Hand-over after the customer visit: twin-table gantry soldering robot station

The buyer equips small electronics plants and sells complete stations under its own service contract. Its customers solder through-hole parts by hand and can't hold quality over two shifts. They want the operator to load one table while the robot solders on the other. The buyer expects 200 stations a year at a works cost of about US$6,000.

**Work**
- Jobs of 180 x 110 mm on each table, with joints from table level to 60 mm above it; boards vary by 2 mm in height.
- 8 kg on each table, 3 kg on the head.
- 800 mm/s level, 350 mm/s vertical, 360 degrees/s about the vertical.
- 0.8 mm solder wire from 250 g reels, fed at 50 mm/s.
- Bit repeats within 0.1 mm, and is cleaned without the operator.
- Every joint on both tables can be inspected on a screen at the station.

**Place**
- At most 1,100 wide, 1,050 deep and 2,200 mm high.
- Tables 800 to 1,000 mm above the floor; foot room 200 mm deep.
- About 160 kg, because it is moved by pallet truck over old floors.
- Flux fume and solder splashes.

**Supplies**
- 220 V single phase, at most 1,200 W.
- Plant air at 4 bar through an 8 mm hose; plant extraction through a 64 mm duct overhead.

**Safety**
- Nobody may reach a moving axis or the hot bit from front or back without stopping the machine (ISO 13857).
- The head must not drop when power fails.

**Our means**
We are an ordinary machine builder with machining, sheet-metal, welding and assembly shops. Foundries, moulders, extruders, platers, spring makers and the usual motion and electrical catalogues are within reach.

---

**Two tables under one hot bit**

The job area asks for a little more than 180 x 110 mm, so I make each table 200 x 130 and set the two 344 mm apart, centre to centre. That leaves 144 mm between them for an air-blast tip cleaner. The outer edges of the tables are then 544 mm apart, and an X travel of 556 mm takes the bit over both.

The first choice is what moves front to back. A bridge that travels over fixed tables needs only one Y axis. But the head and its Z unit come to about 14 kg by my parts estimate, plus 3 kg payload, and beam, rails, motor and cover add about 9. Ramping 26 kg to 0.8 m/s in 0.13 s takes 26 x 0.8 / 0.13 = 160 N. The motor I can afford pulls out at about 130 N at that speed. So the beam stands still and each table gets its own 400 mm slide. A table with its carriage weighs about 3 kg, and with 8 kg on it needs 11 x 0.8 / 0.13 = 68 N. It also brings the job out to the operator, which a moving bridge would not.

**What the axes must push**

X, Y1 and Y2 share one drive: a 57 mm stepper of 2 N m holding torque, a 20-tooth pulley of 3 mm pitch and a 15 mm belt. One turn is 60 mm, so 800 mm/s is 800 rpm. A ball screw of 20 mm lead would have to turn at 2,400 rpm, where a stepper has little torque left. Half the holding torque on a 9.55 mm pitch radius gives 1 / 0.00955 = 105 N, which I rate at 100 N running and 200 N peak. X is the tight one: 17 x 0.8 / 0.13 = 105 N, and about 10 N of friction on top, against 130 N at full speed. Servos would remove the doubt, but three of them with drives don't fit the cost aim.

At the bottom of its stroke the bit hangs 466 mm below the middle of the beam, so play at the X guides grows on its way down. Two 15 mm rails 90 mm apart turn 0.01 mm of play into 0.01 x 466 / 90 = 0.05 mm at the bit. One rail, 15 mm wide, would make it 0.31. Each table runs on one 20 mm rail with two blocks: its top is 120 mm above the rail's seat, so the same play makes 0.01 x 120 / 20 = 0.06 mm.

The beam is an aluminium extrusion with a box behind each rail and the belt between. It hangs between two columns of 25 x 132 mm, bolted outside the base. Sideways they bend over about 500 mm: 105 x 500³ / (24 x 69,000 x 138,800) = 0.06 mm while X accelerates, and nothing once it stands. The frame is clocked square on its screws, then reamed and dowelled.

Z carries about 9.5 kg, or 93 N. The smaller stepper, of 1.2 N m, on the belt pulley would give only 0.6 / 0.00955 = 63 N. On a 16 mm ball screw of 20 mm lead it gives 0.6 x 2π x 0.9 / 0.02 = 170 N. Such a screw runs backwards under load, so the motor has a power-off brake: 1 N m holds about 314 N.

The rotary axis R has a small stepper with a 5:1 gearbox, good for 0.63 N m. With 3 kg at 50 mm from the axis, 360 degrees/s in 0.1 s takes 0.0075 x 63 = 0.47 N m. Its 12 mm shaft runs in the same bearing pair, retainer and locknut as the Z screw.

**Landing on a pad that isn't quite where it should be**

The iron leans 20 degrees. Its plate sits on two dowels in an arc slot of 170 mm radius about the point of the bit, so the lean can change by 5 degrees each way while the point stays within 0.2 mm of the R axis. The clamp floats 5 mm along the iron on a miniature guide against a light spring, which takes up the 2 mm between boards. I expect 4 to 5 N at the bit. A phenolic plate keeps the iron's heat from the guide.

Solder is driven by a knurled wheel of 20 mm and a sprung rubber roller; 290 degrees/s gives π x 20 x 290 / 360 = 51 mm/s. A sensor below the wheels reports missing wire. A stainless bell with a 98 mm mouth leans toward the bit, and a hose takes the fume to a 64 mm flange in the roof. A camera with a ring light sits 70 mm to the right of the bit.

**Two hundred a year**

At this number moulds and casting patterns for large pieces don't pay, but extrusion dies do: 400 Y housings of 652 mm are 260 m of section. Y housings, Y covers, saddles, risers, columns and beam are therefore sawn from their own sections, with the accurate seats milled afterwards. Blocks and carriages are milled from 6061 plate, panels are laser cut and folded.

The stand is welded S235 tube. Slotted aluminium profile would save the welding, but costs more for a frame that nobody rearranges. Two cross tubes run straight under the robot's feet, so the 1.5 mm top only passes the load on. The hood above is slotted 30 mm profile, because its grooves take windows, hinges and curtain without drilling.

**Wires, and getting at them**

The electrics lie on the base pan, under a deck of three stainless strips that slide out separately. Splashes wipe off, and a fitter opens only the lane he needs; for the two outer lanes the rear window comes off first, because those strips slide out to the rear. Head cables climb one column and cross in a chain of 63 mm radius, nine diameters of the thickest cable. Hose, feed tube and iron lead hang in loops. Computer, iron controller and air set stand in the bay behind the foot room.

The Y slides are built aside and set into the base; beam, Z unit and head follow. The robot goes on the stand and the hood is lowered over it, with 9 mm beside the column screws. The rear window goes on last.

**Hands**

Emergency stop, light curtain and rear-door switches open a safety relay. The Z brake closes and the iron's heater is cut at once, X and Y ramp down, and the drives lose power after 0.3 s. Under the rear doors a fixed acrylic window leaves 3 mm and comes off only with a tool. At the front the curtain covers the upper 230 mm of a 605 mm opening, so that jobs can be loaded below it. That has a price, given below.

**Against the visit's list**

- Job area and height: met. The bit reaches all of both tables, and from 19 mm below their tops to 81 above; the fixed Z housing clears them by 80. The iron's lead hangs less than 60 mm above the bit, so low joints beside tall parts are to be tested.
- Loads of 8 and 3 kg: met by the running forces on Y, Z and R; X needs its peak force. The 3 kg must not hang on the floating clamp, where it would add 29.4 x cos 20° = 28 N to the force on the pad.
- Speeds: Y, R and wire, from a 250 g reel on the feeder, met by calculation; Z turns its screw at 350 / 20 x 60 = 1,050 rpm, and whether its motor still gives 0.6 N m there has to be checked on its torque curve; X at full speed with 3 kg to be tested, as its margin is only about 15 N.
- Board height: met, 5 mm of float. But the float follows the leaning iron, so over 2 mm of height the bit lands 2 x tan 20° = 0.7 mm to one side. The force on the pad is to be tested.
- Repeat within 0.1 mm: missed by those 0.7 mm until a sensor at the floating clamp, which tells when the bit touches, lets Z give every joint the same float; the rest is to be tested. The sensor's place, and a way for its lead round the turning tool, have to be worked out. There are no encoders, so a lost step shows only at the next homing. How often the axes must home to keep bad joints from piling up has to be worked out.
- Tip cleaning: fitted; its effect is to be tested.
- Inspection: met by calculation. The camera's axis can't stand over the outer 58 mm of the left table, so its lens must see 2 x 58 = 116 mm across. At the top of the Z stroke it hangs 359 mm above the tables and 299 above the highest joints. A 16 mm lens on a sensor 7.2 mm wide, with its long side along X, sees 7.2 x (299 - 16) / 16 = 127 mm there, and more further down. Its sharpness is to be tested.
- Size: met, 970 x 910 x 1,992 mm over feet and signal tower, against 1,100 x 1,050 x 2,200.
- Table height and foot room: met, 903 mm within 800 to 1,000, and 245 mm where 200 is asked.
- Mass: missed. The parts add up to about 184 kg, to be weighed. Only 66 mm is free under the lower cross tubes, so it takes a pallet truck with low forks. I ask the buyer whether the hood may travel separately, if that takes off the surplus 24 kg and what the closed front will add.
- Power: met. Drives 350, controls 75, iron 200 and computer 60 W make 685 W, or about 800 drawn of the 1,200 allowed.
- Air and extraction connections: met, with a union for the 8 mm hose in the bay floor and a 64 mm spigot in the roof; fume capture is to be tested.
- Reach from behind: the window shuts the lower part. Opening a door stops the machine, but in the 0.13 s of the ramp a hand at 1,600 mm/s covers 208 mm, and the X carriage is 185 mm away, so this is missed. The doors need switches that lock them until the drives have lost power. Still to be worked out are their release and their place, as a door of 1 mm sheet that is held only at the top can be bent open below.
- Reach from the front: missed. The curtain ends 1,016 mm above the floor, and the bit works between 884 and 984. A hand can reach bit and tables under it, so the station needs further guarding before it is sold. A clear door, locked like the rear ones, must replace the curtain, with a loading chamber for each table that opens only while it is shut toward the head and its slide is dead; its room has to be worked out.
- Loading during soldering: missed until that guarding is there. The two slides move independently, but nothing keeps the operator's hands from the running side.
- Head held without power: met, 314 N against 93.
- Two shifts in fume and splashes: rolling guides and bearings serve this, all but the float's guide under covers; life to be tested.
- Cost: not costed, so the US$6,000 stays open until parts and hours are priced. Steppers, one shared belt drive, welded tube and sawn sections serve it.

One more trade-off: R homes on the edge of a half disc. If the mains failed within about 3 degrees of half a turn, the tool would have to be turned back by hand before homing, perhaps with a hot bit. So the turn must end short of 180 - 3 = 177 degrees each way. A pin in the hub meets a finger under the bearing block at 165.5 degrees. Its rubber sleeve softens the 0.0075 x 6.28² / 2 = 0.15 J of a coasting tool, and even squeezed flat it ends the turn at 170. The controller stops at 165, which leaves 30 degrees that the tool can't face. Each job's approach angles must be checked against that gap, and the job turned on its table if a joint needs it.

**A hand still gets to the bit**

Door locks, closed front and touch sensor are not in the model that follows. They hold up its release, and so does the buyer's answer on the hood.

design.py (build123d, millimetres) builds the pieces and their assembly, and ends with product, the parts list, where each made piece names the folder of its shop programs. Part 1 of 6:

FILE: design.py
"""Twin-table gantry soldering station: stand, hood, and a robot with the axes X, Y1, Y2, Z and R."""
import math
from functools import cache

from build123d import *


def row(count, pitch, middle=0):
    return [middle + (k - (count - 1) / 2) * pitch for k in range(count)]


def grid(us, vs):
    return [(u, v) for u in us for v in vs]


def square(side):
    return grid(row(2, side), row(2, side))


def around(centres, points):
    """The pattern of points about each centre."""
    return [(a + u, b + v) for a, b in centres for u, v in points]


def circle_of(count, d, start=90):
    return [polar(d / 2, start + 360 * k / count) for k in range(count)]


def polar(radius, degrees):
    return radius * math.cos(math.radians(degrees)), radius * math.sin(math.radians(degrees))


SIDES = (-1, 1)

# ---- Fasteners, by thread size
PITCH = {3: 0.5, 4: 0.7, 5: 0.8, 6: 1, 8: 1.25, 12: 1, 16: 2, 19: 1, 22: 1}
CLEARANCE = {3: 3.4, 4: 4.5, 5: 5.5, 6: 6.6, 8: 9}
COUNTERBORE = {3: 6.5, 4: 8, 5: 10, 6: 11, 8: 15}
CAP_HEAD = {3: (5.5, 2.5), 4: (7, 3), 5: (8.5, 4), 6: (10, 5), 8: (13, 6)}  # across, key
BUTTON_HEAD = {3: (5.7, 2), 4: (7.6, 2.5), 5: (9.5, 3), 6: (10.5, 4), 8: (14, 5)}
NUT = {4: (7, 3.2), 16: (24, 14.8), 19: (22, 3), 22: (26, 4)}  # across flats, height
CLINCH = {3: (4.2, 6.3, 1.5), 4: (5.4, 7.9, 2), 5: (6.4, 8.7, 2)}  # shank, body, height
BEARING = {"686": (6, 8.2, 13, 5), "6000": (10, 15.1, 26, 8), "7001": (12, 17.1, 28, 8)}  # bore, between the rings, outside, width
RIVET_NUT, WASHER_T = (5, 7, 12), 0.5
WASHER = {3: (3.2, 7, 0.5), 4: (4.3, 9, 0.8), 5: (5.3, 10, 1)}  # ISO 7089
PIN_PRESS, PIN_SLIP = -0.02, 0.02  # a dowel's reamed holes, off its size
LEAD_IN = 0.5

# ---- Motors and guides
STEPPER = {57: (47.14, 38.1, 8, 35), 42: (31, 22, 5, 26)}  # hole square, pilot, shaft, rotor: NEMA 23 and NEMA 17
MOTOR_SHAFT, MOTOR_THREAD = 24, 4.5
AXIS_MOTOR, Z_MOTOR, Z_BRAKE, HEAD_MOTOR = 76, 56, 38, 48  # lengths
R_MOTOR, R_GEARBOX, R_MOTOR_SHAFT = 66, 32, 8
RAIL = {15: (15, 4, 9.7), 20: (15.5, 5, 7)}  # height, screw, height of its seat: HGR15 and EGR20
GUIDE = {15: (34, 61, 26, 4), 20: (42, 69, 32, 5)}  # width, length, hole square, thread: HGH15CA and EGH20CA
RAIL_PITCH, GUIDE_H, GUIDE_THREAD = 60, 28, {15: 5, 20: 7}

# ---- Belt drive of X, Y1 and Y2: y along the travel, z up from the rail seat
WEB = 8
PULLEY_TEETH, BELT_PITCH = 20, 3
PULLEY_D, PULLEY_FLANGE, PULLEY_H, PULLEY_HUB = 18.4, 24, 19, 6
BELT_W, BELT_T, BELT_Z = 15, 1.3, 14
PULLEY_Z = BELT_Z - PULLEY_H / 2
STUD_COLLAR, STUD_SPIGOT, STUD_PRESS, CLIP_Z, CLIP_GROOVE = 14, 10, 0.03, PULLEY_Z + PULLEY_H + 0.15, (5, 0.75)
SLIDER_T, SLIDER_Y, TAKE_UP = 10, (-20, 14), 8
SLIDER_SCREWS = [(-14, 0), (14, 0)]
ANCHOR_Y, ANCHOR_T = -29, 10
ANCHOR_SCREWS = [(-12, 0), (12, 0)]
BELT_BLOCK_T, BELT_BLOCK_L, CLAMP_T, CLAMP_Z = 12, 48, 3, (1, 27)
CLAMP_TEETH, TOOTH_W, TOOTH_H, CLAMP_SCREW_Y = 12, 2, 1.3, row(2, 40)
BELT_BLOCK_SCREWS, BELT_BLOCK_BOLTS = (grid([(PULLEY_D - BELT_BLOCK_T) / 2], row(2, pitch)) for pitch in (28, 10))  # Y from above, X from behind
CLAMP_SCREWS = [(y, BELT_Z + z) for y in CLAMP_SCREW_Y for z in (-9.5, 9.5)]
BUFFER, Z_BUFFER_SIZE, BUFFER_STUD = (15, 20), (10, 8), 6  # two buffers take the 5 J of a coasting axis in 10 mm
SENSOR_HOLES, SENSOR_FOOT = [(-8.5, 0), (8.5, 0)], 3
FLAG_T, FLAG_SCREWS = 1, [(-9, -7), (-9, 7)]
END_BLOCK_T, END_BLOCK_H = 14, 38
END_BLOCK_SCREWS = [(-12, 0), (12, 0)]
END_BLOCK_TOP, END_BLOCK_FACE = grid(row(2, 74), [0]), grid(row(2, 90), [31])
Y_BUFFERS, X_BUFFERS = grid(row(2, 60), [32]), grid(row(2, 34), [30])  # they meet the carriage plate, clear of the guide blocks

# ---- Stand: y from its front face
STAND_W, STAND_TOP = 910, 655
STAND_D = 850
TUBE, TUBE_R, TOP_RAIL_H = 40, 3, 50
LEG_WALL, RAIL_WALL, TOP_T, PANEL_T, FLOOR_T = 2, 1.5, 1.5, 1, 1.2
PANEL_PLAY, SEAM = 1, 0.1
LEG_X, LEG_Y = (STAND_W - TUBE) / 2, (TUBE / 2, STAND_D - TUBE / 2)
INNER_W, INNER_D = STAND_W - 2 * TUBE, STAND_D - 2 * TUBE
FOOT_PLATE_W, FOOT_PLATE_T = 70, 5
LOW_RAIL_Z, MID_RAIL_Z, TOP_RAIL_Z = 66, 460, STAND_TOP - TOP_T - TOP_RAIL_H
BAY_Z, APRON_Z = LOW_RAIL_Z + TUBE, MID_RAIL_Z + TUBE
LEG_H, KNEE_H, APRON_H = STAND_TOP - TOP_T - LOW_RAIL_Z, MID_RAIL_Z - BAY_Z, TOP_RAIL_Z - APRON_Z
KNEE_Y, FLOOR_Z = 245, BAY_Z - TUBE_R
CASTOR_HOLES = grid([-32], [-278, -210, 210, 278])
CABLE_HOLE, FRONT_HOLES = 50, grid(row(2, 764), [80])
REAR_HOLES = grid(row(2, 400), [772])
DRAWER_FRONT, DRAWER_Z, DRAWER_GAP, DRAWER_FRONT_T = (630, 48), 552, 2, 2
DRAWER_W, DRAWER_D, DRAWER_TRAVEL = 560, 270, 200
RUNNER_T, RUNNER_L, RUNNER_Y, HANGER_T = 13, 250, 137, 2
RUNNER_SCREWS = grid(row(2, 192), [0])
PULL_WINDOW, PULL_STUDS = (88, 34), grid(row(2, 100), [0])
DRAWER_FLOOR, KEYBOARD, KEYBOARD_Y, DRAWER_HOLE, DRAWER_HOLE_D = -22, (360, 130, 20), 100, (156, 0), 22
HOLDER_Y, HOLDER_Z, HOLDER_T = 6, 502, 2
BAY_DOOR, BAY_DOOR_Z = (824, 491), (BAY_Z + TOP_RAIL_Z) / 2
BAY_HINGE_X, BAY_CATCH_X = 414, -340
DOOR_DEPTH, DOOR_T = 20, 1
HINGE_T, HINGE_SUNK, HINGE_PITCH, HINGE_HOLE_X, HINGE_HOLE_Y = 6, 3, 300, 15, row(2, 24)
HINGE_HOLES = [y + v for y in row(2, HINGE_PITCH) for v in HINGE_HOLE_Y]
CATCH_T, CATCH_SCREWS = 3, grid(row(2, 30), [0])
# Bought cases: width, depth, height, place
CASE_FLANGE = 2
COMPUTER, HEATER, MAINS_BOX = (240, 190, 70, (200, 420)), (110, 180, 120, (-160, 420)), (120, 70, 70, (20, 640))
BAY_BOX, AIR_SET, HEATER_CONTACTOR = (80, 60, 40, (310, 640)), (110, 50, 140, (-310, 640)), (80, 60, 70, (-24, 470))
MAINS_GLAND, AIR_UNION, BAY_EARTH = (20, 760), (-335, 760), (-60, 725)

# ---- Hood
PROFILE, SLOT, LIP, SLOT_DEPTH, CORE_HOLE, CORE_THREAD, KEY_HOLE = 30, 8.2, 2.2, 9, 6.8, 20, 7
HOOD_W, HOOD_FRONT, HOOD_TOP, HOOD_MID_Z = 900, 65, 1690, 1275
HOOD_BACK = 845
POST_X, POST_Y = (HOOD_W - PROFILE) / 2, (HOOD_FRONT + PROFILE / 2, HOOD_BACK - PROFILE / 2)
RING_Z = (STAND_TOP + PROFILE / 2, HOOD_TOP - PROFILE / 2)
HOOD_Y, HOOD_Z = sum(POST_Y) / 2, sum(RING_Z) / 2
OPEN_W, OPEN_D, OPEN_H = HOOD_W - 2 * PROFILE, HOOD_BACK - HOOD_FRONT - 2 * PROFILE, HOOD_TOP - STAND_TOP - 2 * PROFILE
CUBE_WALL, CUBE_BORE = 3.5, 20
ANGLE_T, ANGLE_Y = 3, (165, 785)
WINDOW_T, WINDOW_BITE, ROOF_T = 3, 6.5, 8
ACRYLIC_HOLE, WIDE_WASHER = 7, (5.3, 15, 1.2)  # for M5, with room for the acrylic to grow; ISO 7093
TIES, TIE_W = [(-1, 792), (1, 730), (1, 944)], 3.6  # side, height
ROOF_SCREWS = grid(row(2, 2 * POST_X), row(3, 260))
TOWER, TOWER_SCREWS = (398, 118), circle_of(3, 38, 180)
SPIGOT, SPIGOT_SCREWS = (0, 180), circle_of(3, 86)
MONITOR_PANEL, MONITOR_PANEL_T = (838, RING_Z[1] - HOOD_MID_Z - PROFILE), 1.2
MONITOR_PANEL_Z, MONITOR_PANEL_SCREWS = (RING_Z[1] + HOOD_MID_Z) / 2, row(2, 640)
SCREEN_WINDOW = [(-219, 127, 5), (-219, -119, 5), (67, -119, 2), (91, -144, 2), (219, -144, 5), (219, 127, 5)]
VENTS = grid(row(11, 25, -70), [-134])
MONITOR, MONITOR_Y, MONITOR_Z, VESA, STRAP_T = (470, 292, 46), 67, 1468, 100, 1.5
LCD, LCD_AT, LCD_ROOM, LCD_BED = (432, 246), (0, 6, -2), 1.5, 1
STRAP_SCREWS = grid(row(2, 80), [HOOD_MID_Z - MONITOR_Z, RING_Z[1] - MONITOR_Z])
CURTAIN, CURTAIN_L, CURTAIN_Z, CURTAIN_CAP = (13, 28), 230, 1131, 13
REAR_DOOR, REAR_DOOR_X, REAR_DOOR_Z = (417, 460), 210, 1428
DOOR_WINDOW, DOOR_WINDOW_X, PANE_T, KNOB_X = (298, 336), 26, 3, -175
PANE_SCREWS = grid(row(2, 208, DOOR_WINDOW_X), row(2, 356))
HOOD_CATCH_X, DOOR_SWITCH_X, DOOR_SWITCH_GAP = row(2, 80), row(2, 200), 3
# Rear window: z from the stand's top
SILL_D, SILL_R, SILL_CORNER, SILL_GAP = 50, 6, 35, 3
REAR_WINDOW_H = REAR_DOOR_Z - REAR_DOOR[1] / 2 - SILL_GAP - STAND_TOP
REAR_WINDOW_PLAY, REAR_WINDOW_SHOULDER, REAR_WINDOW_R = 2, 14, 3
WINDOW_POST_SCREWS, WINDOW_RAIL_SCREWS = grid(row(2, 2 * POST_X), row(3, 225, 280)), grid(row(2, 290), [PROFILE / 2])

# ---- Robot base: z from its underside
BASE_W, BASE_Z, BASE_FRONT, BASE_BACK, BASE_H = 760, 683, 28, 720, 125
SKIN, SIDE_T, BULKHEAD_T = 1.5, 12, 15
UNDER_DECK, DECK_Z, DECK_FRONT = BASE_H - SKIN, BASE_Z + BASE_H, 58
NOSE, FASCIA_CREASE, FASCIA_SLOPE, FASCIA_R, FASCIA_RETURN, FASCIA_TAB = (10, 83), 41, 40, 3, 56, (250, 364)
SLOPE_TOP = NOSE[0] + (UNDER_DECK - NOSE[1]) / math.tan(math.radians(FASCIA_SLOPE))
CONTROLS = Pos(0, *NOSE) * Rot(FASCIA_SLOPE, 0, 0) * Pos(0, 35, 0)  # the row on the slope
SWITCHES = Pos(0, BASE_FRONT, 23) * Rot(90, 0, 0)  # the row on the upright face
BUTTONS, STOP_BUTTON, KEYPAD = grid([-332, *row(4, 51, 153), 332], [0]), (280, 0), (-148, 0)
KEYPAD_WINDOW, KEYPAD_STUDS = (114, 30), grid(row(2, 128), [0])
ROCKER_X, ROCKER_WINDOW = (218, 298), (28, 22)
PORT_X, USB_WINDOW, USB_SCREWS = (-302, -230), (17, 9), grid(row(2, 30), [0])
DSUB_WINDOW, DSUB_SHELL, DSUB_PROUD, DSUB_POSTS = (20.5, 11.4), (16.3, 7.9), 6 - SKIN, grid(row(2, 25), [0])  # DE-9, IEC 60807-3, mounted from behind
SIDE_X = (BASE_W - SIDE_T) / 2
BULKHEAD_Y, BULKHEAD_TOP, BULKHEAD_SCREW_Z = (130, 608), 92, (20, 72)
ROBOT_FEET = grid(row(2, 622), BULKHEAD_Y)
PAN_SCREW_Y, FASCIA_SCREW_Y, BACK_SCREW_Z, DECK_SCREW_Y = (80, 370, 690), 38, 100, (260, 480, 700)
TAB_SCREWS, TONGUE_W, TONGUE_SCREW_X = grid(row(2, 708), [71]), 36, row(2, 20)
FRAME_DOWEL, BEAM_DOWEL, DOWEL = (6, 32), (4, 32), (4, 16)
BULKHEAD_DOWEL_Z, BULKHEAD_WINDOWS, BULKHEAD_WINDOW_Z = 46, ((-340, -95), (-75, 75), (95, 340)), (26, 70)
BUZZER, TIE_MOUNT = (82, 655), (-63, 668)
# Electrics on the pan and in its back wall
DRIVERS, DRIVER_SCREWS = grid(row(2, 45, -307.5) + row(4, 45), [470]), [(-10, -56), (-10, 56)]
SUPPLY, CONTROLLER, STRIP_WAYS, STRIP_Z = (115, 215, 30, (305, 460)), (110, 150, 30, (-305, 255)), row(7, 14), 22
CONTROL_SUPPLY = (97, 99, 30, (165, 485))
DIN_RAIL, DIN_H, DIN_SCREWS = (305, 240), 7.5, grid(row(2, 90), [0])
DIN_L = 116
DIN_UNITS = TERMINALS, CONTACTOR, RELAY = (42, 56, 42, -33), (36, 70, 62, 7), (22.5, 90, 72, 39)  # width, depth, height, place
BOARD, BOARD_AT, BOARD_T, STANDOFF_H = (130, 90), (0, 260), 1.6, 10
BOARD_HOLES = grid(row(2, 120), row(2, 80))
BOARD_PLUGS = {"supply": (54, -18), "controller": (-54, 0), "buttons": (-20, -36), "light": (28, -36), "Y1": (-40, 36), "X": (-26, 36), "head": (-5, 36),
               "station": (18, 36), "Y2": (37, 36), "buzzer": (54, 20)}
SOCKETS = grid((*row(3, 45, -277), 100), [50])  # X axis, head motors, head signals, station
FAN, FAN_SCREWS, INLET, INLET_WINDOW, INLET_SCREWS = (0, 62), square(50), (310, 50), (28, 48), grid(row(2, 38), [0])
INLET_PINS, INLET_PLUG_L, EARTH_STUD = [(-3, 0), (-3, 14), (3, 7)], 34, (340, 650)
PAN_VENTS, FASCIA_EARTH = grid(row(16, 12), [175]), (332, 43)

# ---- Y slides: z from the rail seat, y from the middle of the housing
Y_X, Y_MIDDLE, Y_SEAT, Y_LENGTH, TABLE_Y = 172, 388, 783, 652, -220
Y_TRAVEL, Y_RAIL, Y_HOUSING_W, Y_WALL, DECK_WINDOW = 400, 610, 140, 4, 110
Y_MOTOR, Y_IDLER, Y_SENSOR_X, Y_GUIDES = (36, 282), (36, -286), -38, grid([0], row(2, 80))
Y_LEAD_HOLE, Y_NOTCHES, Y_NOTCH_Z = (Y_SENSOR_X, TABLE_Y + 24), [tuple(row(2, 14, TABLE_Y + y)) for y in CLAMP_SCREW_Y], 1.5
Y_HOUSING_SCREW_X = row(2, 118)
Y_HOUSING_SCREWS = grid(Y_HOUSING_SCREW_X, [y - Y_MIDDLE for y in BULKHEAD_Y])
Y_DOWEL_X = -25
Y_DOWELS = grid([Y_DOWEL_X], [y - Y_MIDDLE for y in BULKHEAD_Y])
Y_ENDS = grid([0], row(2, Y_LENGTH - END_BLOCK_T))
COVER_W, COVER_SKIRT, COVER_EAVES, COVER_CROWN, COVER_WALL = 122, 38, 51.5, 56.5, 2.5
COVER_PORTS, END_PLATE_T = grid(row(2, 112), [46.5]), 4
CARRIAGE_T, Y_CARRIAGE_SUNK = 8, 2
CARRIAGE_TOP = GUIDE_H + CARRIAGE_T
SADDLE_W, SADDLE_H, SADDLE_GAP, SADDLE_SUNK = 147, 26, (125, 21.5), 8
SADDLE_SCREWS, TABLE_SCREWS = grid(row(2, 136), row(2, 100)), grid(row(2, 136), row(2, 60))
RISER, TABLE, FIXTURE_HOLES = (150, 124, 48), (200, 130, 10), grid(row(5, 40), row(3, 40))
RISER_Z = CARRIAGE_TOP + SADDLE_H
TABLE_TOP = RISER_Z + RISER[2] + TABLE[2]
SUNK = {3: 3.5, 4: 4.4, 5: 5.5}

# ---- Columns and X beam: along the beam y, downward x, toward the front z from the rail seat
COLUMN, COLUMN_Y, COLUMN_Z = (25, 132), 515, (690, 1420)
COLUMN_WEBS, COLUMN_FOOT_Z = (-58, -22, 22, 58), (712, 788)
COLUMN_DOWELS = grid(COLUMN_WEBS[::3], [sum(COLUMN_FOOT_Z) / 2])
COLUMN_COVER_T, COLUMN_COVER_Z, COLUMN_COVER_SCREWS = 1, (800, 1275), grid(COLUMN_WEBS[::3], (864, 1168))
COLUMN_CAP_T, COLUMN_CAP_SCREWS = 2, [(0, -58), (0, -22)]
BEAM_Y, BEAM_Z, BEAM_H, BEAM_D, BEAM_CHANNEL, BEAM_WALL = 530, 1350, 140, 50, 62, 4
BEAM_PORTS, BEAM_LIP = grid(row(2, 126), (-7, -43)), (2.5, GUIDE_H - 1)
BEAM_DOWELS, BEAM_DOWEL_DEPTH, RAIL_EDGE = grid(row(2, 104), [-WEB / 2]), 10, (3.5, 3)
X_HOME, X_TRAVEL = -272, 556
X_RAIL, X_RAILS, X_MOTOR, X_IDLER = 730, grid(row(2, 90), [0]), (0, 340), (0, -320)
X_DATUM, X_BELT_BLOCK, X_NOTCH = X_RAILS[1][0] + 15 / 2, (0, 6), (64, 59)
X_GUIDES, X_ENDS = around(X_RAILS, grid([0], row(2, 72))), grid([0], row(2, BASE_W - END_BLOCK_T))
X_SPACER, X_SPACER_X, X_SPACER_HOLES = (14, 135, 6), row(2, 158), row(2, 120)
X_SENSOR_Z, X_COVER_T = -25, 2
CHAIN_W, CHAIN_H, CHAIN_R, CHAIN_WALL, CHAIN_PITCH, CHAIN_Y, CHAIN_LEAD = 36, 18, 63, 1.5, 15, 640, 15
CHAIN_X, CHAIN_SCREWS = 50, grid([-10], row(2, 20))
CHAIN_CABLES = ((5, -12), (7, -5), (6, 3), (5, 10))  # diameter, place across the chain; the bend is 9 diameters of the thickest
DUCT, DUCT_X, DUCT_Z, DUCT_CABLES_Y = (20, 45, 470), -395, 790, 607
TRAY_X, TRAY_D, TRAY_NOTCH, TRAY_SCREWS = (-290, 350), 83, (300, 38), grid(row(3, 270), [1304])

# ---- Z unit: y up from its lower end, z toward the front from the rail seat
Z_BOTTOM, Z_W, Z_FRONT = 983, 135, 62
Z_DOWN, Z_UP, Z_OVERRUN = 60, 40, 10  # from where the slide stands
Z_H, Z_PLATE_T, SHELF_T = 465, 10, 2
Z_SEAT_Y = BEAM_Y - CARRIAGE_TOP - X_SPACER[2] - Z_PLATE_T
SHELF_TOP = Z_BOTTOM + Z_H + SHELF_T
TRAY_Z = SHELF_TOP - 2 * CHAIN_R
Z_PLATE_SCREWS = grid(X_SPACER_HOLES, [BEAM_Z - Z_BOTTOM + x for x in X_SPACER_X])
Z_RAIL, Z_RAIL_AT, Z_GUIDES = 280, (-32, 305), grid([0], row(2, 63))
Z_SPACER_AT, Z_SPACER, Z_SPACER_SCREWS, Z_SPACER_SUNK = (-32, 315), (38, 104), grid([0], row(3, 26, 17)), 5.3
SCREW_X, SCREW_Z, SCREW_LEAD = 28, 30, 20
Z_MOTOR_Y, Z_COUPLING_Y, Z_BEARING_Y, Z_NUT_Y, Z_TOP_Y = 158, 170, 212, 320, 418
MOUNT_T, HOUSING_T, SEAT_DEPTH, TOP_BLOCK_T, NUT_BLOCK_T, NUT_FLANGE = 10, 21, 15.4, 14, 40, 10
PAIR_W = 2 * BEARING["7001"][3]
MOUNT_FEET, BLOCK_FEET, BLOCK_DOWELS, DOWEL_PRESS, DOWEL_SLIP = row(2, 30), row(2, 38), row(2, 18), DOWEL[0] + PIN_PRESS, DOWEL[0] + 2 * PIN_SLIP
RETAINER_T, RETAINER_SCREWS, LOCKNUT_H, COUPLING_H = 3, square(30), 8, 30
NUT_SCREWS, NUT_BLOCK_SCREWS, Z_BUFFER = circle_of(4, 38, 45), grid(row(2, 36), row(2, 24, NUT_BLOCK_T / 2)), [(19.5, 0)]
Z_COVER_SCREWS, SHELF_SCREWS = grid(row(3, 195, 235), [-Z_PLATE_T / 2]), row(3, 45)
Z_SENSORS, Z_GLAND, LOOM_TURN = grid((104, 164), [46]), (20, 39), 35  # the loom's plug passes behind the Z flag and in front of the right column
SLIDE_Z, SLIDE_X, SLIDE_Y = (64, 74), (-69, 72), (150, 480)
SLIDE_TAB, TAB_HOLES, LOOSE_HOLE, SMALL_HOLE = (43, 130.5, 31), row(4, 10, 135), (38, 194), (24, 154)
Z_FLAG_Y, Z_FLAG_SCREWS, Z_FLAG_BLADE, Z_LIMIT_PAST = 183, grid(row(2, 24), [sum(SLIDE_Z) / 2]), (53, 65), 2
REST_AT, REST_SCREWS, REST_T, REST_UP, REST_OUT, REST_X = (-11, 354), grid([0], row(2, 16)), 3, 78, 50.5, (-24, 36)
HEAD_BOX = (*BAY_BOX[:3], (0, 48))  # on the shelf

# ---- Head: about the R axis, z from the point of the bit
R_OFFSET, R_Y, TIP_Z = -12, 325, 944
R_BACK, R_FRONT, R_W = Z_SEAT_Y - SLIDE_Z[1] - R_Y, -30, 83
R_BLOCK_Z, R_PLATE_Z, R_PLATE_T, R_COUPLING_Z, R_FEET = 196, 262, 8, 230, row(2, 56)
R_BEARING_Z = R_BLOCK_Z + HOUSING_T - SEAT_DEPTH + PAIR_W
R_SHELVES = (R_BLOCK_Z + HOUSING_T / 2, R_PLATE_Z + R_PLATE_T / 2)
R_COVER_Z, R_COVER_T = (189, 338), 1.2
R_COVER_BACK, R_COVER_SCREW_Y, R_SENSOR_Y, R_LEAD_HOLE = 46, 38, 30, (0, 56)
SHAFT_D, SHAFT_END, SHAFT_FLAT, SHAFT_THREAD, VANE_Z, VANE_R = 12, 165, 5, 12, 192, 23
HUB_Z, HUB_T, HUB_BORE, HUB_W, HUB_FLANGE, HUB_CAP = 164, 12, 12, 24, (46, 10), (18, 10)
# R's hard stop: z from the underside of the bearing block; its finger reaches in under the vane
R_STOP, R_FINGER, R_STOP_SCREWS = ((24, 40), 24, (-11, 0)), ((20, 28), 4, (-18, -6)), grid([33], row(2, 14))
R_STOP_PIN, R_STOP_PROUD, R_STOP_RUBBER, R_TURN = (-24, 0), 7.5, (4, 8, 7), 165.5  # the rubber meets the finger at this angle, each way
IRON_LEAN, IRON_D, IRON_L, IRON_COLLAR = 20, 18, 158, (22, 9)
CLAMP_W, CLAMP_D, CLAMP_SPAN, CLAMP_HOLES, IRON_SCREWS = 32, 30, (95, 152), grid([0], (105, 142)), grid([0], (114, 133))
HEAT_BREAK_T, LEAD_CLIP, CLIP_EYE = 3, (0, 110), (8, 4)
CLIP_TURN = 50  # sends the lead aside, away from the heater barrel
# The iron floats along its own axis on an MGN9H guide
FLOAT, FLOAT_RAIL, FLOAT_GUIDE, FLOAT_GUIDE_AT = 5, (9, 55, 6.5), (20, 40, 10), 126  # stroke; width, length, height
FLOAT_RAIL_HOLES, FLOAT_GUIDE_HOLES = grid([0], row(3, 20)), grid(row(2, 15), row(2, 16))
FLOAT_STOP_Z, FLOAT_STOP_T, FLOAT_ROD, FLOAT_STOP_SCREWS = CLAMP_SPAN[1] + FLOAT, 7, (-12, -11), (-10, 4)
FLOAT_SPRING = (0.4, 5.6, 7, 10, 13)  # wire, outside, coils, fitted, free: with the iron's weight the bit presses 4 to 5 N
SWING_X, SWING_T = -CLAMP_W / 2 - HEAT_BREAK_T - FLOAT_GUIDE[2], 6
FLOAT_GUIDE_THREAD, FLOAT_SUNK = 3, (2.5, 3)  # depth of the MGN9H's threads; of the counterbores for guide and stop
SWING_R, SWING_ARC, SWING_DOWEL, SWING_SLOT = HUB_Z + HUB_T / 2, 22, (5, 14), 5.04  # 5 degrees of lean each way
SWING_DOWELS, SWING_SCREWS = ([polar(SWING_R, angle) for angle in row(2, apart, 90)] for apart in (12, 5))
FEED_ARM_T, LINK_T, ELBOW = 5, 10, (5, 82)
NEEDLE = Pos(0, -2, 2) * Rot(30, 0, 0)  # along z from where the wire meets the bit
NEEDLE_D, NEEDLE_GAP, NEEDLE_L, HOLDER_W, HOLDER_PIVOT, HOLDER_SCREW = 5, 5, 85, 12, (14, 58), (0, 46)
TUBE_D, TUBE_SEAT = 4, 10
WRIST = tuple((NEEDLE * Pos(0, *HOLDER_PIVOT)).position)[1:]
LINK_L, LINK_ANGLE = math.dist(ELBOW, WRIST), math.degrees(math.atan2(WRIST[1] - ELBOW[1], WRIST[0] - ELBOW[0]))
BELL_AT, BELL_LEAN, BELL_NECK, BELL_MOUTH, BELL_UP, BELL_DOWN, BELL_T, BELL_RADIUS = (6, -90, 224), 20, 64, 98, 18, 22, 1, 3
RING_D, RING_T, RING_SCREW_X, RING_HOLES = 104, 3, row(2, 56), grid(row(2, 84), [17])
HOSE_D, HOSE_WALL, HOSE_PITCH, HOSE_ELBOW = 71, 1.2, 11, 44
HOSE_WAY = [(-130, 214, 1205), (-72, 218, 1224), (-36, 216, 1268), (-6, 190, 1430)]
CAMERA_AT, CAMERA, CAMERA_STAND, CAMERA_SCREWS = (58, 300), 29, 30, grid([0], row(2, 20))  # on the Z slide
# Wire feeder: x from the wire, y up from the wheels, z toward the front
FEEDER_AT, FEEDER_T, WIRE_D, WIRE_Z, FEEDER_HOLES = (-371, 290, 1276), 8, 0.8, 12, grid(row(2, 50), [-37])
WHEEL_D, WHEEL_W, WHEEL_BORE, WHEEL_SCREW, KNURL, BITE, TYRE_SQUEEZE = 20, 8, 5.02, (0, 4.5), 0.2, 0.1, 0.2
WHEEL_AT = (BITE - (WHEEL_D + WIRE_D) / 2, 0)
ROLLER_AT = (WHEEL_AT[0] + WHEEL_D - TYRE_SQUEEZE, 0)
LEVER_PIVOT, LEVER_W, LEVER_Z, LEVER_TAIL, LEVER_OPEN, PIVOT_L = (24, 60), 12, (0.1, 7.9), 56, 3.4, 8
PINCH_SPRING, PINCH_SCREW = (0.8, 6, 8, 14, 20.5), (32, PIVOT_L / 2)  # the roller presses with 11 N
GUIDE_W, GUIDE_Y, GUIDE_T, WIRE_GUIDE_SCREWS = 31, (14, 41), 18, grid(row(2, 20), [26])
WIRE_HOLE, FUNNEL, WIRE_SENSOR, WIRE_SENSOR_L = 2, 2, (21, WIRE_Z), (14, 5)  # the sensor's length inside and outside
ARM_AT, ARM_SCREWS, REEL_AT, REEL_W = (36, 30), grid([0], row(2, 24)), (24, 100), 40
ARM_L = Z_SEAT_Y - SLIDE_Z[1] - FEEDER_AT[1] - FEEDER_T
ARM_ON_SLIDE = (FEEDER_AT[0] + ARM_AT[0] - X_HOME, FEEDER_AT[2] + ARM_AT[1] - Z_BOTTOM)

# ---- Tip cleaner
CLEANER_AT, CLEANER_PLATE, CLEANER_SCREWS = (11, 352), (88, 140, 10), grid(row(2, 72), row(2, 120))
CUP_W, CUP_Y, CUP_H, CUP_SCREWS, AIR_HOLE, AIR_HOLE_D = 52, (-57, 33), (69, 76), grid([0], (-26, 8)), (-17, 12), 9
POST_FOOT_Z, POST_FOOT_T, POST_SCREWS, POST_D, POST_BORE, POST_L = 46, 12, grid(row(2, 17), [4]), 6, 6.02, 55
POST_SET_SCREW = (0, 12.5)
NOZZLE_X, NOZZLE_Z, NOZZLE_CLAMP = 10, 49, (-7, 17)
NOZZLE_INLET, JET, JET_L = (0, -12, -20), Pos(0, 9, 0) * Rot(-135, 0, 0), 16
LEDGE_Z, LEDGE_STEP, DROSS_W, DROSS_Y, DROSS_H, DROSS_LIP = 41, 18, 46, (-40, 30), (25, 30), 10


# ======== Features

SUB = Mode.SUBTRACT
UPWARD = (Align.CENTER, Align.CENTER, Align.MIN)
DOWNWARD = (Align.CENTER, Align.CENTER, Align.MAX)
FACING = {"+z": Rot(0, 0, 0), "-z": Rot(180, 0, 0), "+y": Rot(-90, 0, 0), "-y": Rot(90, 0, 0), "+x": Rot(0, 90, 0), "-x": Rot(0, -90, 0)}


def on(side, level, points=((0, 0),)):
    """Places on the face that looks toward side; points are the two other coordinates, in the order x, y, z."""
    k = "xyz".index(side[1])
    return [Pos(*p[:k], level, *p[k:]) * FACING[side] for p in points]


def within(frames, places):
    """Each place in each frame."""
    frames, places = ([v] if isinstance(v, Location) else v for v in (frames, places))
    return [frame * place for frame in frames for place in places]


def block(x, y, z, mode=Mode.ADD):
    """A box; each size is (from, to), or a width about zero."""
    spans = [s if isinstance(s, tuple) else (-s / 2, s / 2) for s in (x, y, z)]
    with Locations(tuple((a + b) / 2 for a, b in spans)):
        Box(*(abs(b - a) for a, b in spans), mode=mode)


def patch(u, v, radius=0, mode=Mode.ADD):
    """A rectangle of a sketch; each size is (from, to), or a width about zero."""
    spans = [s if isinstance(s, tuple) else (-s / 2, s / 2) for s in (u, v)]
    sizes = [abs(b - a) for a, b in spans]
    with Locations(tuple((a + b) / 2 for a, b in spans)):
        RectangleRounded(*sizes, radius, mode=mode) if radius else Rectangle(*sizes, mode=mode)


def outline(corners, plane=Plane.XY):
    """A sketch through corners (u, v) or (u, v, radius)."""
    area = sum(a[0] * b[1] - b[0] * a[1] for a, b in zip(corners, [*corners[1:], corners[0]]))
    with BuildSketch(plane) as sketch:
        Polygon(*[c[:2] for c in (corners if area > 0 else corners[::-1])], align=None)
        for corner in (c for c in corners if len(c) == 3):
            fillet(sketch.vertices().sort_by_distance((*corner[:2], 0))[0], corner[2])
    return sketch.sketch


def turned(*profile, mode=Mode.ADD):
    """Revolves corners (diameter, z) about z."""
    revolve(outline([(d / 2, *rest) for d, *rest in profile], Plane.XZ), Axis.Z, mode=mode)


def boss(places, d, height):
    with Locations(*places):
        Cylinder(d / 2, height, align=UPWARD)


def hexagon(across, z0, z1, mode=Mode.ADD):
    with BuildSketch(Plane.XY.offset(z0)) as sketch:
        RegularPolygon(across / 2, 6, major_radius=False)
    extrude(sketch.sketch, z1 - z0, mode=mode)


def drill(places, d, depth):
    with Locations(*places):
        Cylinder(d / 2, depth, align=DOWNWARD, mode=SUB)


def clear(places, m, depth):
    drill(places, CLEARANCE[m], depth)


def tap(places, m, depth):
    """A blind thread, with the tap drill's run-out under it."""
    drill(places, m, depth)
    drill(places, round(m - PITCH[m], 1), depth + 2 * PITCH[m])


def tap_through(places, m, depth):
    drill(places, m, depth)


def ream(places, d, depth):
    """A blind reamed hole, with the drill's point under it."""
    drill(places, d, depth)
    with Locations(*within(places, Pos(0, 0, -depth))):
        Cone(0, d / 2 - 0.1, 0.3 * d - 0.1, align=DOWNWARD, mode=SUB)


def counterbore(places, m, depth, sunk):
    clear(places, m, depth)
    drill(places, COUNTERBORE[m], sunk)


def lead_in(places, d, size=LEAD_IN):
    with Locations(*places):
        Cone(d / 2, d / 2 + size, size, align=DOWNWARD, mode=SUB)


def strip(path, t, plane, inside):
    """The section of a sheet along path, with its metal on the left."""
    points = [Vector(*p) for p in path]
    lefts = [Vector(a.Y - b.Y, b.X - a.X).normalized() for a, b in zip(points, points[1:])]
    near, far = [], []
    for p, before, after in zip(points, [lefts[0], *lefts], [*lefts, lefts[-1]]):
        q = p + (before + after) * (t / (1 + before.dot(after)))
        turn = before.cross(after).Z
        radii = ((), ()) if abs(turn) < 1e-6 else ((inside + t,), (inside,)) if turn > 0 else ((inside,), (inside + t,))
        near.append((p.X, p.Y, *radii[0]))
        far.append((q.X, q.Y, *radii[1]))
    return outline(near + far[::-1], plane)


def folded(path, t, plane, span, inside=None):
    """Sheet bent along path, with an inside radius of one thickness as a rule; span runs along the plane's normal."""
    start, end = span if isinstance(span, tuple) else (-span / 2, span / 2)
    extrude(strip(path, t, plane.offset(start), inside or t), end - start, dir=plane.z_dir)


def tray(width, height, depth, t):
    """A panel whose face lies on z = 0, with four flanges folded back and open corners."""
    for plane, across, along in ((Plane.XZ, width, height), (Plane.YZ, height, width)):
        folded([(across / 2, -depth), (across / 2, 0), (-across / 2, 0), (-across / 2, -depth)], t, plane, along - 6 * t)


# ======== Standard parts


@cache
def make_screw(standard, m, length):
    with BuildPart() as screw:
        turned((0, 0), (m, 0), (m, 0.1 * m - length), (0.8 * m, -length), (0, -length))
        if standard == "ISO4762":
            head, key = CAP_HEAD[m]
            turned((0, 0), (head, 0), (head, 0.9 * m), (0.9 * head, m), (0, m))
            hexagon(key, 0.45 * m, m, SUB)
        elif standard == "ISO7380":
            head, key = BUTTON_HEAD[m]
            with BuildSketch(Plane.XZ):
                with BuildLine():
                    Polyline((0.25 * head, 0.55 * m), (0, 0.55 * m), (0, 0), (head / 2, 0), (head / 2, 0.08 * m))
                    RadiusArc((0.25 * head, 0.55 * m), (head / 2, 0.08 * m), 0.55 * head)
                make_face()
            revolve(axis=Axis.Z)
            hexagon(key, 0.2 * m, m, SUB)
        else:
            hexagon(m / 2, -m / 2, 0, SUB)
    return screw.part


@cache
def make_nut(m):
    across, height = NUT[m]
    with BuildPart() as nut:
        hexagon(across, 0, height)
        tap_through(on("+z", height), m, height)
    return nut.part


@cache
def make_ring(bore, outside, height):
    """A washer, spacer or bearing ring."""
    with BuildPart() as ring:
        turned((bore, 0), (outside, 0), (outside, height), (bore, height))
    return ring.part


def make_pin(d, length):
    with BuildPart() as pin:
        boss(on("+z", 0), d, length)
        chamfer(pin.edges().filter_by(GeomType.CIRCLE), d / 10)
    return pin.part


def make_shoulder_screw(length):
    """A 4 mm shoulder stands on z = 0, over an M3 thread."""
    with BuildPart() as screw:
        turned((0, -6), (3, -6), (3, 0), (3.98, 0), (3.98, length), (7, length), (7, length + 3), (0, length + 3))
        hexagon(2, length + 1, length + 3, SUB)
    return screw.part


def make_spring(size):
    """A compression spring as it is fitted; its coils are drawn as a tube"""
    wire, outside, _, fitted, _ = size
    return make_ring(outside - 2 * wire, outside, fitted)


def make_inner_ring(number):
    bore, between, _, width = BEARING[number]
    return make_ring(bore, between, width)


def make_outer_ring(number):
    _, between, outside, width = BEARING[number]
    return make_ring(between + 0.1, outside, width)


@cache
def make_clinch_nut(m):
    shank, body, height = CLINCH[m]
    with BuildPart() as nut:
        turned((m, -0.9), (shank, -0.9), (shank, 0), (body, 0), (body, height), (m, height))
    return nut.part


def make_rivet_nut():
    """Flush with the tube; the bulge behind the wall is left off"""
    m, body, length = RIVET_NUT
    with BuildPart() as nut:
        turned((m, 0), (body, 0), (body, LEAD_IN - length), (body - 1, -length), (m, -length))
    return nut.part


def make_e_clip():
    with BuildPart() as clip:
        with BuildSketch():
            Circle(5.5)
            Circle(2.5, mode=SUB)
            patch((0, 6), 4.1, mode=SUB)
        extrude(amount=0.7)
    return clip.part


# ======== Motors, guides and the belt drive


@cache
def make_stepper(size, length):
    """Stator and end bells; the flange lies on z = 0, and the keyed socket looks toward -y."""
    holes, pilot, shaft, rotor = STEPPER[size]
    with BuildPart() as motor:
        block(size, size, (-length, 0))
        chamfer(motor.edges().filter_by(Axis.Z), 3)
        boss(on("+z", 0), pilot, 1.6)
        if size == 57:
            with Locations(*on("+z", -5, square(size))):
                Box(19, 19, length, align=DOWNWARD, mode=SUB)
            drill(on("+z", 0, square(holes)), 4.6, 5)
        else:
            tap_through(on("+z", 0, square(holes)), 3, MOTOR_THREAD)
        block(16, (-size / 2 - 6, -size / 2), (2 - length, 12 - length))
        drill(on("+z", 2), shaft + 0.1, length - 1)
        drill(on("+z", -12), rotor + 0.4, length - 24)
    return motor.part


@cache
def make_rotor(size, length):
    _, _, shaft, rotor = STEPPER[size]
    with BuildPart() as part:
        turned((0, 4 - length), (shaft, 4 - length), (shaft, MOTOR_SHAFT - LEAD_IN), (shaft - 1, MOTOR_SHAFT), (0, MOTOR_SHAFT))
        boss(on("-z", -12.1), rotor, length - 24.2)
        block((shaft / 2 - 0.5, shaft), shaft, (4, MOTOR_SHAFT), SUB)
    return part.part


def make_gear_motor():
    """A NEMA 17 stepper behind a planetary gearbox with the same flange."""
    with BuildPart() as motor:
        add(make_stepper(42, R_MOTOR))
        turned((40, -R_GEARBOX), (60, -R_GEARBOX), (60, 4 - R_GEARBOX), (40, 4 - R_GEARBOX), mode=SUB)
        drill(on("+z", 2), R_MOTOR_SHAFT + 0.1, R_GEARBOX)
    return motor.part


def make_gear_output():
    """The gearbox's output shaft; planets and rotor are drawn in one with it"""
    with BuildPart() as part:
        add(make_rotor(42, R_MOTOR))
        turned((0, -R_GEARBOX), (R_MOTOR_SHAFT, -R_GEARBOX), (R_MOTOR_SHAFT, MOTOR_SHAFT - LEAD_IN), (R_MOTOR_SHAFT - 1, MOTOR_SHAFT), (0, MOTOR_SHAFT))
        block((R_MOTOR_SHAFT / 2 - 0.5, R_MOTOR_SHAFT), R_MOTOR_SHAFT, (4, MOTOR_SHAFT), SUB)
    return part.part


def rail_holes(length):
    return grid([0], row(int((length - 20) // RAIL_PITCH) + 1, RAIL_PITCH))


def rail_section(size, play=0.0):
    half, height = size / 2 + play, RAIL[size][0] + play
    flank = [(half, 0), (half, 5), (half - 2, 7), (half - 2, 9), (half, 11), (half, height)]
    return outline(flank + [(-x, z) for x, z in flank[::-1]], Plane.XZ)


def make_rail(size, length):
    height, m, seat = RAIL[size]
    with BuildPart() as rail:
        extrude(rail_section(size), length / 2, both=True)
        counterbore(on("+z", height, rail_holes(length)), m, height, height - seat)
    return rail.part


@cache
def make_guide_block(size):
    width, length, holes, m = GUIDE[size]
    with BuildPart() as guide:
        block(width, length - 20, (4.5, GUIDE_H))
        block(width - 1, length, (5, GUIDE_H - 2))  # end caps with wipers
        extrude(rail_section(size, 0.04), length, both=True, mode=SUB)
        tap_through(on("+z", GUIDE_H, square(holes)), m, GUIDE_THREAD[size])
    return guide.part


def toothed_rim():
    """Teeth and flanges of a 3M pulley, from z = 0."""
    with BuildSketch() as teeth:
        Circle(PULLEY_D / 2)
        with PolarLocations(PULLEY_D / 2 - 0.3, PULLEY_TEETH):
            Circle(0.95, mode=SUB)
    extrude(teeth.sketch, PULLEY_H)
    boss(on("+z", 0) + on("-z", PULLEY_H), PULLEY_FLANGE, 1)


def make_pulley():
    with BuildPart() as pulley:
        toothed_rim()
        boss(on("-z", 0), 18, PULLEY_HUB)
        drill(on("+z", PULLEY_H), STEPPER[57][2], PULLEY_H + PULLEY_HUB)
        tap_through(on("+x", 9, [(0, -PULLEY_HUB / 2)]), 4, 9)
    return pulley.part


def make_idler():
    _, _, outside, width = BEARING["686"]
    with BuildPart() as idler:
        toothed_rim()
        drill(on("+z", PULLEY_H), outside - 2, PULLEY_H)
        drill(on("+z", PULLEY_H) + on("-z", 0), outside - 0.01, width)
    return idler.part


def make_belt(span):
    """From the pulley at the origin to the idler at y = -span; its teeth, and the cut where its ends meet in the clamp, are left off"""
    with BuildPart() as belt:
        with BuildSketch():
            with Locations((0, -span / 2)):
                SlotCenterToCenter(span, PULLEY_D + 2 * BELT_T, rotation=90)
                SlotCenterToCenter(span, PULLEY_D, rotation=90, mode=SUB)
        extrude(amount=BELT_W / 2, both=True)
    return belt.part


def make_idler_stud():
    """Pressed into the slider up to its collar; an E-clip keeps the bearings on."""
    foot, top, (root, width) = -WEB - SLIDER_T + 0.5, CLIP_Z, CLIP_GROOVE
    spigot, journal = STUD_SPIGOT + STUD_PRESS, BEARING["686"][0]
    with BuildPart() as stud:
        turned((0, foot), (spigot - 1, foot), (spigot, foot + LEAD_IN), (spigot, -WEB), (STUD_COLLAR, -WEB), (STUD_COLLAR, PULLEY_Z - 1.5), (8, PULLEY_Z - 1.5),
               (8, PULLEY_Z), (journal, PULLEY_Z), (journal, top + 2), (journal - 1, top + 2.5), (0, top + 2.5))
        turned((root, top), (8, top), (8, top + width), (root, top + width), mode=SUB)  # DIN 6799
    return stud.part


def make_idler_spacer():
    """Between the inner rings."""
    return make_ring(6.2, 8, PULLEY_H - 2 * BEARING["686"][3])


def make_idler_slider():
    with BuildPart() as slider:
        with BuildSketch():
            patch(42, SLIDER_Y, 2)
            with Locations(*SLIDER_SCREWS):
                SlotCenterToCenter(TAKE_UP, 5, rotation=90, mode=SUB)
        extrude(amount=-SLIDER_T)
        drill(on("+z", 0), STUD_SPIGOT, SLIDER_T)
        tap(on("-y", SLIDER_Y[0], [(0, -SLIDER_T / 2)]), 4, 11)
    return slider.part


def make_tension_anchor():
    with BuildPart() as anchor:
        block(34, ANCHOR_T, (-SLIDER_T, 0))
        clear(on("+z", 0, ANCHOR_SCREWS), 4, SLIDER_T)
        clear(on("-y", -ANCHOR_T / 2, [(0, -SLIDER_T / 2)]), 4, ANCHOR_T)
    return anchor.part


def make_belt_block():
    """Hangs from the carriage, between the belt's two runs; six teeth of each end of the belt lie in its grooves."""
    with BuildPart() as part:
        block((PULLEY_D / 2 - BELT_BLOCK_T, PULLEY_D / 2), BELT_BLOCK_L, (CLAMP_Z[0], GUIDE_H))
        with BuildSketch(Plane.YZ.offset(PULLEY_D / 2)):
            with Locations(*grid(row(CLAMP_TEETH, BELT_PITCH), [BELT_Z])):
                SlotCenterToCenter(BELT_W, TOOTH_W, rotation=90)
        extrude(amount=-TOOTH_H, mode=SUB)
        tap(on("+z", GUIDE_H, BELT_BLOCK_SCREWS), 4, 10)
        counterbore(on("-z", CLAMP_Z[0], BELT_BLOCK_BOLTS), 4, GUIDE_H, SUNK[4])
        tap_through(on("+x", PULLEY_D / 2, CLAMP_SCREWS), 3, BELT_BLOCK_T)
    return part.part


def make_belt_clamp():
    with BuildPart() as clamp:
        block((0, CLAMP_T), BELT_BLOCK_L, CLAMP_Z)
        clear(on("+x", CLAMP_T, CLAMP_SCREWS), 3, CLAMP_T)
    return clamp.part


@cache
def make_buffer(d, height):
    with BuildPart() as buffer:
        turned((0, -BUFFER_STUD), (4, -BUFFER_STUD), (4, 0), (d, 0), (d, height, 1), (0, height))
    return buffer.part


@cache
def make_sensor():
    """A slotted photo sensor; the flag passes along y."""
    with BuildPart() as sensor:
        with BuildSketch():
            SlotOverall(24, 7)
        extrude(amount=SENSOR_FOOT)
        block(10, 7, (0, 16))
        block(4, 7, (7, 16), SUB)
        block(9, (-9, 0), (0, 6))  # plug
        clear(on("+z", SENSOR_FOOT, SENSOR_HOLES), 3, SENSOR_FOOT)
    return sensor.part

def cut_belt_seats(motor, idler):
    """The holes for motor, idler stud, slider and anchor in a slide's web."""
    drill(on("+z", 0, [motor]), STEPPER[57][1] + 0.1, WEB)
    tap_through(on("+z", 0, around([motor], square(STEPPER[57][0])) + around([idler], SLIDER_SCREWS + around([(0, ANCHOR_Y)], ANCHOR_SCREWS))), 4, WEB)
    with BuildSketch() as slot:
        with Locations(idler):
            SlotCenterToCenter(TAKE_UP, STUD_COLLAR + 1, rotation=90)
    extrude(slot.sketch, -WEB, mode=SUB)


def make_end_block():
    """Closes each end of X, Y1 and Y2, and carries cover and buffers."""
    with BuildPart() as part:
        block(104, END_BLOCK_T, (0, END_BLOCK_H))
        tap(on("-z", 0, END_BLOCK_SCREWS) + on("+z", END_BLOCK_H, END_BLOCK_TOP), 4, 10)
        tap_through(on("+y", END_BLOCK_T / 2, END_BLOCK_FACE + Y_BUFFERS + X_BUFFERS), 4, END_BLOCK_T)
    return part.part


def make_home_flag():
    with BuildPart() as flag:
        folded([(FLAG_T / 2, -19), (FLAG_T / 2, 0), (-14, 0)], FLAG_T, Plane.XZ, 24)
        clear(on("+z", 0, FLAG_SCREWS), 3, FLAG_T)
    return flag.part


@cache
def make_side_sensor():
    """A slotted photo sensor whose slot lies flat and opens toward +y."""
    with BuildPart() as sensor:
        with BuildSketch():
            SlotOverall(24, 7)
        extrude(amount=SENSOR_FOOT)
        block(9, (-9, 13), (0, 9))
        block(9, (5, 13), (1.5, 5.5), SUB)
        clear(on("+z", SENSOR_FOOT, SENSOR_HOLES), 3, SENSOR_FOOT)
    return sensor.part


# ======== Stand


def tube(length, height, wall):
    """Rectangular tube along x on z = 0, with a vent for welding."""
    with BuildSketch(Plane.YZ) as section:
        patch(TUBE, (0, height), TUBE_R)
        patch(TUBE - 2 * wall, (wall, height - wall), TUBE_R - wall, SUB)
    extrude(section.sketch, length / 2, both=True)
    drill(on("-z", 0), 4.5, wall)


def make_leg():
    with BuildPart() as leg:
        tube(LEG_H, TUBE, LEG_WALL)
    return leg.part


def make_hinge_leg():
    with BuildPart() as leg:
        tube(LEG_H, TUBE, LEG_WALL)
        heights = [LOW_RAIL_Z + LEG_H / 2 - BAY_DOOR_Z - z for z in HINGE_HOLES]
        drill(on("+y", TUBE / 2, grid(heights, [BAY_HINGE_X + HINGE_HOLE_X - INNER_W / 2])), RIVET_NUT[1], LEG_WALL)
    return leg.part


def make_top_rail():
    with BuildPart() as rail:
        tube(INNER_W, TOP_RAIL_H, RAIL_WALL)
    return rail.part


def make_catch_rail():
    with BuildPart() as rail:
        tube(INNER_W, TOP_RAIL_H, LEG_WALL)
        drill(on("-y", -TUBE / 2, around([(BAY_CATCH_X, PROFILE / 2)], CATCH_SCREWS)), RIVET_NUT[1], LEG_WALL)
    return rail.part


def make_top_side_rail():
    with BuildPart() as rail:
        tube(INNER_D, TOP_RAIL_H, RAIL_WALL)
    return rail.part


def make_cross_rail():
    with BuildPart() as rail:
        tube(INNER_W, TUBE, RAIL_WALL)
    return rail.part


def make_side_rail():
    with BuildPart() as rail:
        tube(INNER_D, TUBE, RAIL_WALL)
    return rail.part


def make_knee_post():
    with BuildPart() as post:
        tube(KNEE_H, TUBE, RAIL_WALL)
    return post.part


def make_foot_plate():
    with BuildPart() as plate:
        with BuildSketch():
            patch((TUBE / 2 - FOOT_PLATE_W, TUBE / 2), STAND_D, TUBE_R)
        extrude(amount=-FOOT_PLATE_T)
        drill(on("+z", 0, grid([0], row(2, STAND_D - TUBE))), 17.5, FOOT_PLATE_T)
        clear(on("+z", 0, CASTOR_HOLES), 6, FOOT_PLATE_T)
    return plate.part


def make_stand_top():
    with BuildPart() as top:
        with BuildSketch():
            patch(STAND_W, (0, STAND_D), TUBE_R)
        extrude(amount=-TOP_T)
        drill(on("+z", 0, FRONT_HOLES + REAR_HOLES), CABLE_HOLE, TOP_T)
        drill(on("+z", 0, grid(row(2, OPEN_W - PROFILE), ANGLE_Y)), CLINCH[5][0], TOP_T)
    return top.part


def infill(width, height):
    """A sheet between four tubes, dressed to fit the upper and the lower one and stitch-welded to them; it stands on y = 0."""
    block(width - PANEL_PLAY, (SEAM, height - SEAM), (-PANEL_T, 0))


def make_apron():
    with BuildPart() as apron:
        infill(INNER_W, APRON_H)
        with Locations((0, DRAWER_Z - APRON_Z)):
            block(*(size + 2 * DRAWER_GAP for size in DRAWER_FRONT), (-PANEL_T, 0), SUB)
    return apron.part


def make_knee_panel():
    with BuildPart() as panel:
        infill(INNER_W, KNEE_H)
    return panel.part


def make_knee_lining():
    with BuildPart() as panel:
        infill(KNEE_Y - TUBE, KNEE_H)
    return panel.part


def make_side_panel():
    with BuildPart() as panel:
        infill(INNER_D - KNEE_Y, KNEE_H)
    return panel.part


def make_upper_side_panel():
    with BuildPart() as panel:
        infill(INNER_D, APRON_H)
    return panel.part


def case_screws(*cases):
    return [point for width, _, _, at in cases for point in around([at], grid(row(2, width + 16), [0]))]


BAY_SCREWS = case_screws(COMPUTER, HEATER, HEATER_CONTACTOR, MAINS_BOX, BAY_BOX, AIR_SET)


def make_bay_floor():
    with BuildPart() as floor:
        with Locations((0, -KNEE_Y - TUBE)):
            block(INNER_W - PANEL_PLAY, (KNEE_Y + TUBE + SEAM, STAND_D - TUBE - SEAM), (-FLOOR_T, 0))
            drill(on("+z", 0, BAY_SCREWS + [BAY_EARTH]), CLINCH[4][0], FLOOR_T)
            drill(on("+z", 0, [MAINS_GLAND, AIR_UNION]), 22.3, FLOOR_T)
    return floor.part


def make_drawer_hanger():
    with BuildPart() as hanger:
        block(HANGER_T, RUNNER_L, (APRON_Z - DRAWER_Z, 20))
        clear(on("+x", HANGER_T / 2, RUNNER_SCREWS), 4, HANGER_T)
    return hanger.part


def make_drawer_pan():
    half, floor, rim = DRAWER_W / 2, DRAWER_FLOOR, 20
    with BuildPart() as pan:
        folded([(-half, rim), (-half, floor), (half, floor), (half, rim)], PANEL_T, Plane.XZ, (3 * PANEL_T - DRAWER_D, -DRAWER_FRONT_T))
        folded([(DRAWER_FRONT_T, floor), (DRAWER_D, floor), (DRAWER_D, rim)], PANEL_T, Plane.YZ, DRAWER_W - 6 * PANEL_T)
        clear(on("+x", half, around([(RUNNER_Y, 0)], RUNNER_SCREWS)), 4, DRAWER_W)
        drill(on("+y", DRAWER_D, [DRAWER_HOLE]), DRAWER_HOLE_D, PANEL_T)
    return pan.part


def make_keyboard():
    """With a touch pad at its right"""
    width, depth, height = KEYBOARD
    with BuildPart() as keyboard:
        with BuildSketch():
            patch(width, depth, 8)
        extrude(amount=height - 4)
        with Locations(*grid(row(14, 19, -40), row(6, 19))):
            block(16, 16, (height - 4, height))
        block((102, 172), 80, (height - 5, height), SUB)
    return keyboard.part


def cut_pull_seat(t):
    block(*PULL_WINDOW, (-t, 0), SUB)
    clear(on("+z", 0, PULL_STUDS), 4, t)


def make_drawer_front():
    with BuildPart() as front:
        with BuildSketch():
            patch(*DRAWER_FRONT, 1)
        extrude(amount=-DRAWER_FRONT_T)
        cut_pull_seat(DRAWER_FRONT_T)
    return front.part


def make_pull():
    with BuildPart() as pull:
        with BuildSketch():
            patch(112, DRAWER_FRONT[1], 4)
        extrude(amount=3)
        chamfer(pull.edges().group_by(Axis.Z)[-1], 1.5)
        block(PULL_WINDOW[0] - 1, PULL_WINDOW[1] - 1, (-16, 0))
        block(PULL_WINDOW[0] - 4, PULL_WINDOW[1] - 4, (-14.5, 3), SUB)
        boss(on("-z", 0, PULL_STUDS), 4, 8)
    return pull.part


def make_pull_shell():
    """The plated grip shell in the pull's frame."""
    with BuildPart() as shell:
        block(PULL_WINDOW[0] - 4, PULL_WINDOW[1] - 4, (-14.5, 2))
        extrude(outline([(-14, 2), (-14, -13.5, 10), (14, -13.5, 3), (14, 0), (7, 0), (7, 2)], Plane.YZ), PULL_WINDOW[0] / 2 - 3, both=True, mode=SUB)
    return shell.part


def make_runner_channel():
    with BuildPart() as channel:
        block((2, RUNNER_T), RUNNER_L, 35)
        block((2, RUNNER_T - 4), RUNNER_L, 24.2, SUB)
        block((4, RUNNER_T - 4), RUNNER_L, 30.2, SUB)
        tap_through(on("+x", RUNNER_T, RUNNER_SCREWS), 4, 4)
    return channel.part


def make_runner_bar():
    with BuildPart() as bar:
        block((0, 8), RUNNER_L, 24)
        block((4.1, 8), RUNNER_L, 30)
        tap_through(on("-x", 0, RUNNER_SCREWS), 4, 8)
    return bar.part


def make_pendant_holder():
    """A hook for the teach pendant, on the left front leg."""
    with BuildPart() as holder:
        folded([(-24, 14), (-24, 0), (0, 0), (0, 30)], HOLDER_T, Plane.XY, (0, 41))
        block((-HOLDER_T, 0), (6, 30), (0, 65))
    return holder.part


def make_grommet(hole, t):
    with BuildPart() as grommet:
        turned((hole - 3, 1), (hole + 3, 1), (hole + 3, 0), (hole, 0), (hole, -t), (hole + 1.2, -t), (hole, -9), (hole - 3, -9))
    return grommet.part


def make_levelling_foot():
    with BuildPart() as foot:
        turned((0, 7), (100, 7), (100, 17, 2), (30, 33), (16, 33), (16, 100), (0, 100))
        hexagon(NUT[16][0], 33, 44)
    return foot.part


def make_foot_pad():
    with BuildPart() as pad:
        turned((0, 0), (99, 0, 2), (99, 7), (0, 7))
    return pad.part


def make_bay_door():
    """Hinged at +x"""
    with BuildPart() as door:
        tray(*BAY_DOOR, DOOR_DEPTH, DOOR_T)
        drill(on("+z", 0, grid([BAY_HINGE_X - HINGE_HOLE_X], HINGE_HOLES)), CLINCH[5][0], DOOR_T)
        with Locations(Pos(BAY_CATCH_X, 0) * Rot(0, 0, 90)):
            cut_pull_seat(DOOR_T)
        with BuildSketch():
            with Locations(*grid(row(4, 130, 30), row(4, 14, -170) + row(4, 14, 170))):
                SlotOverall(100, 6)
        extrude(amount=-DOOR_T, mode=SUB)
    return door.part
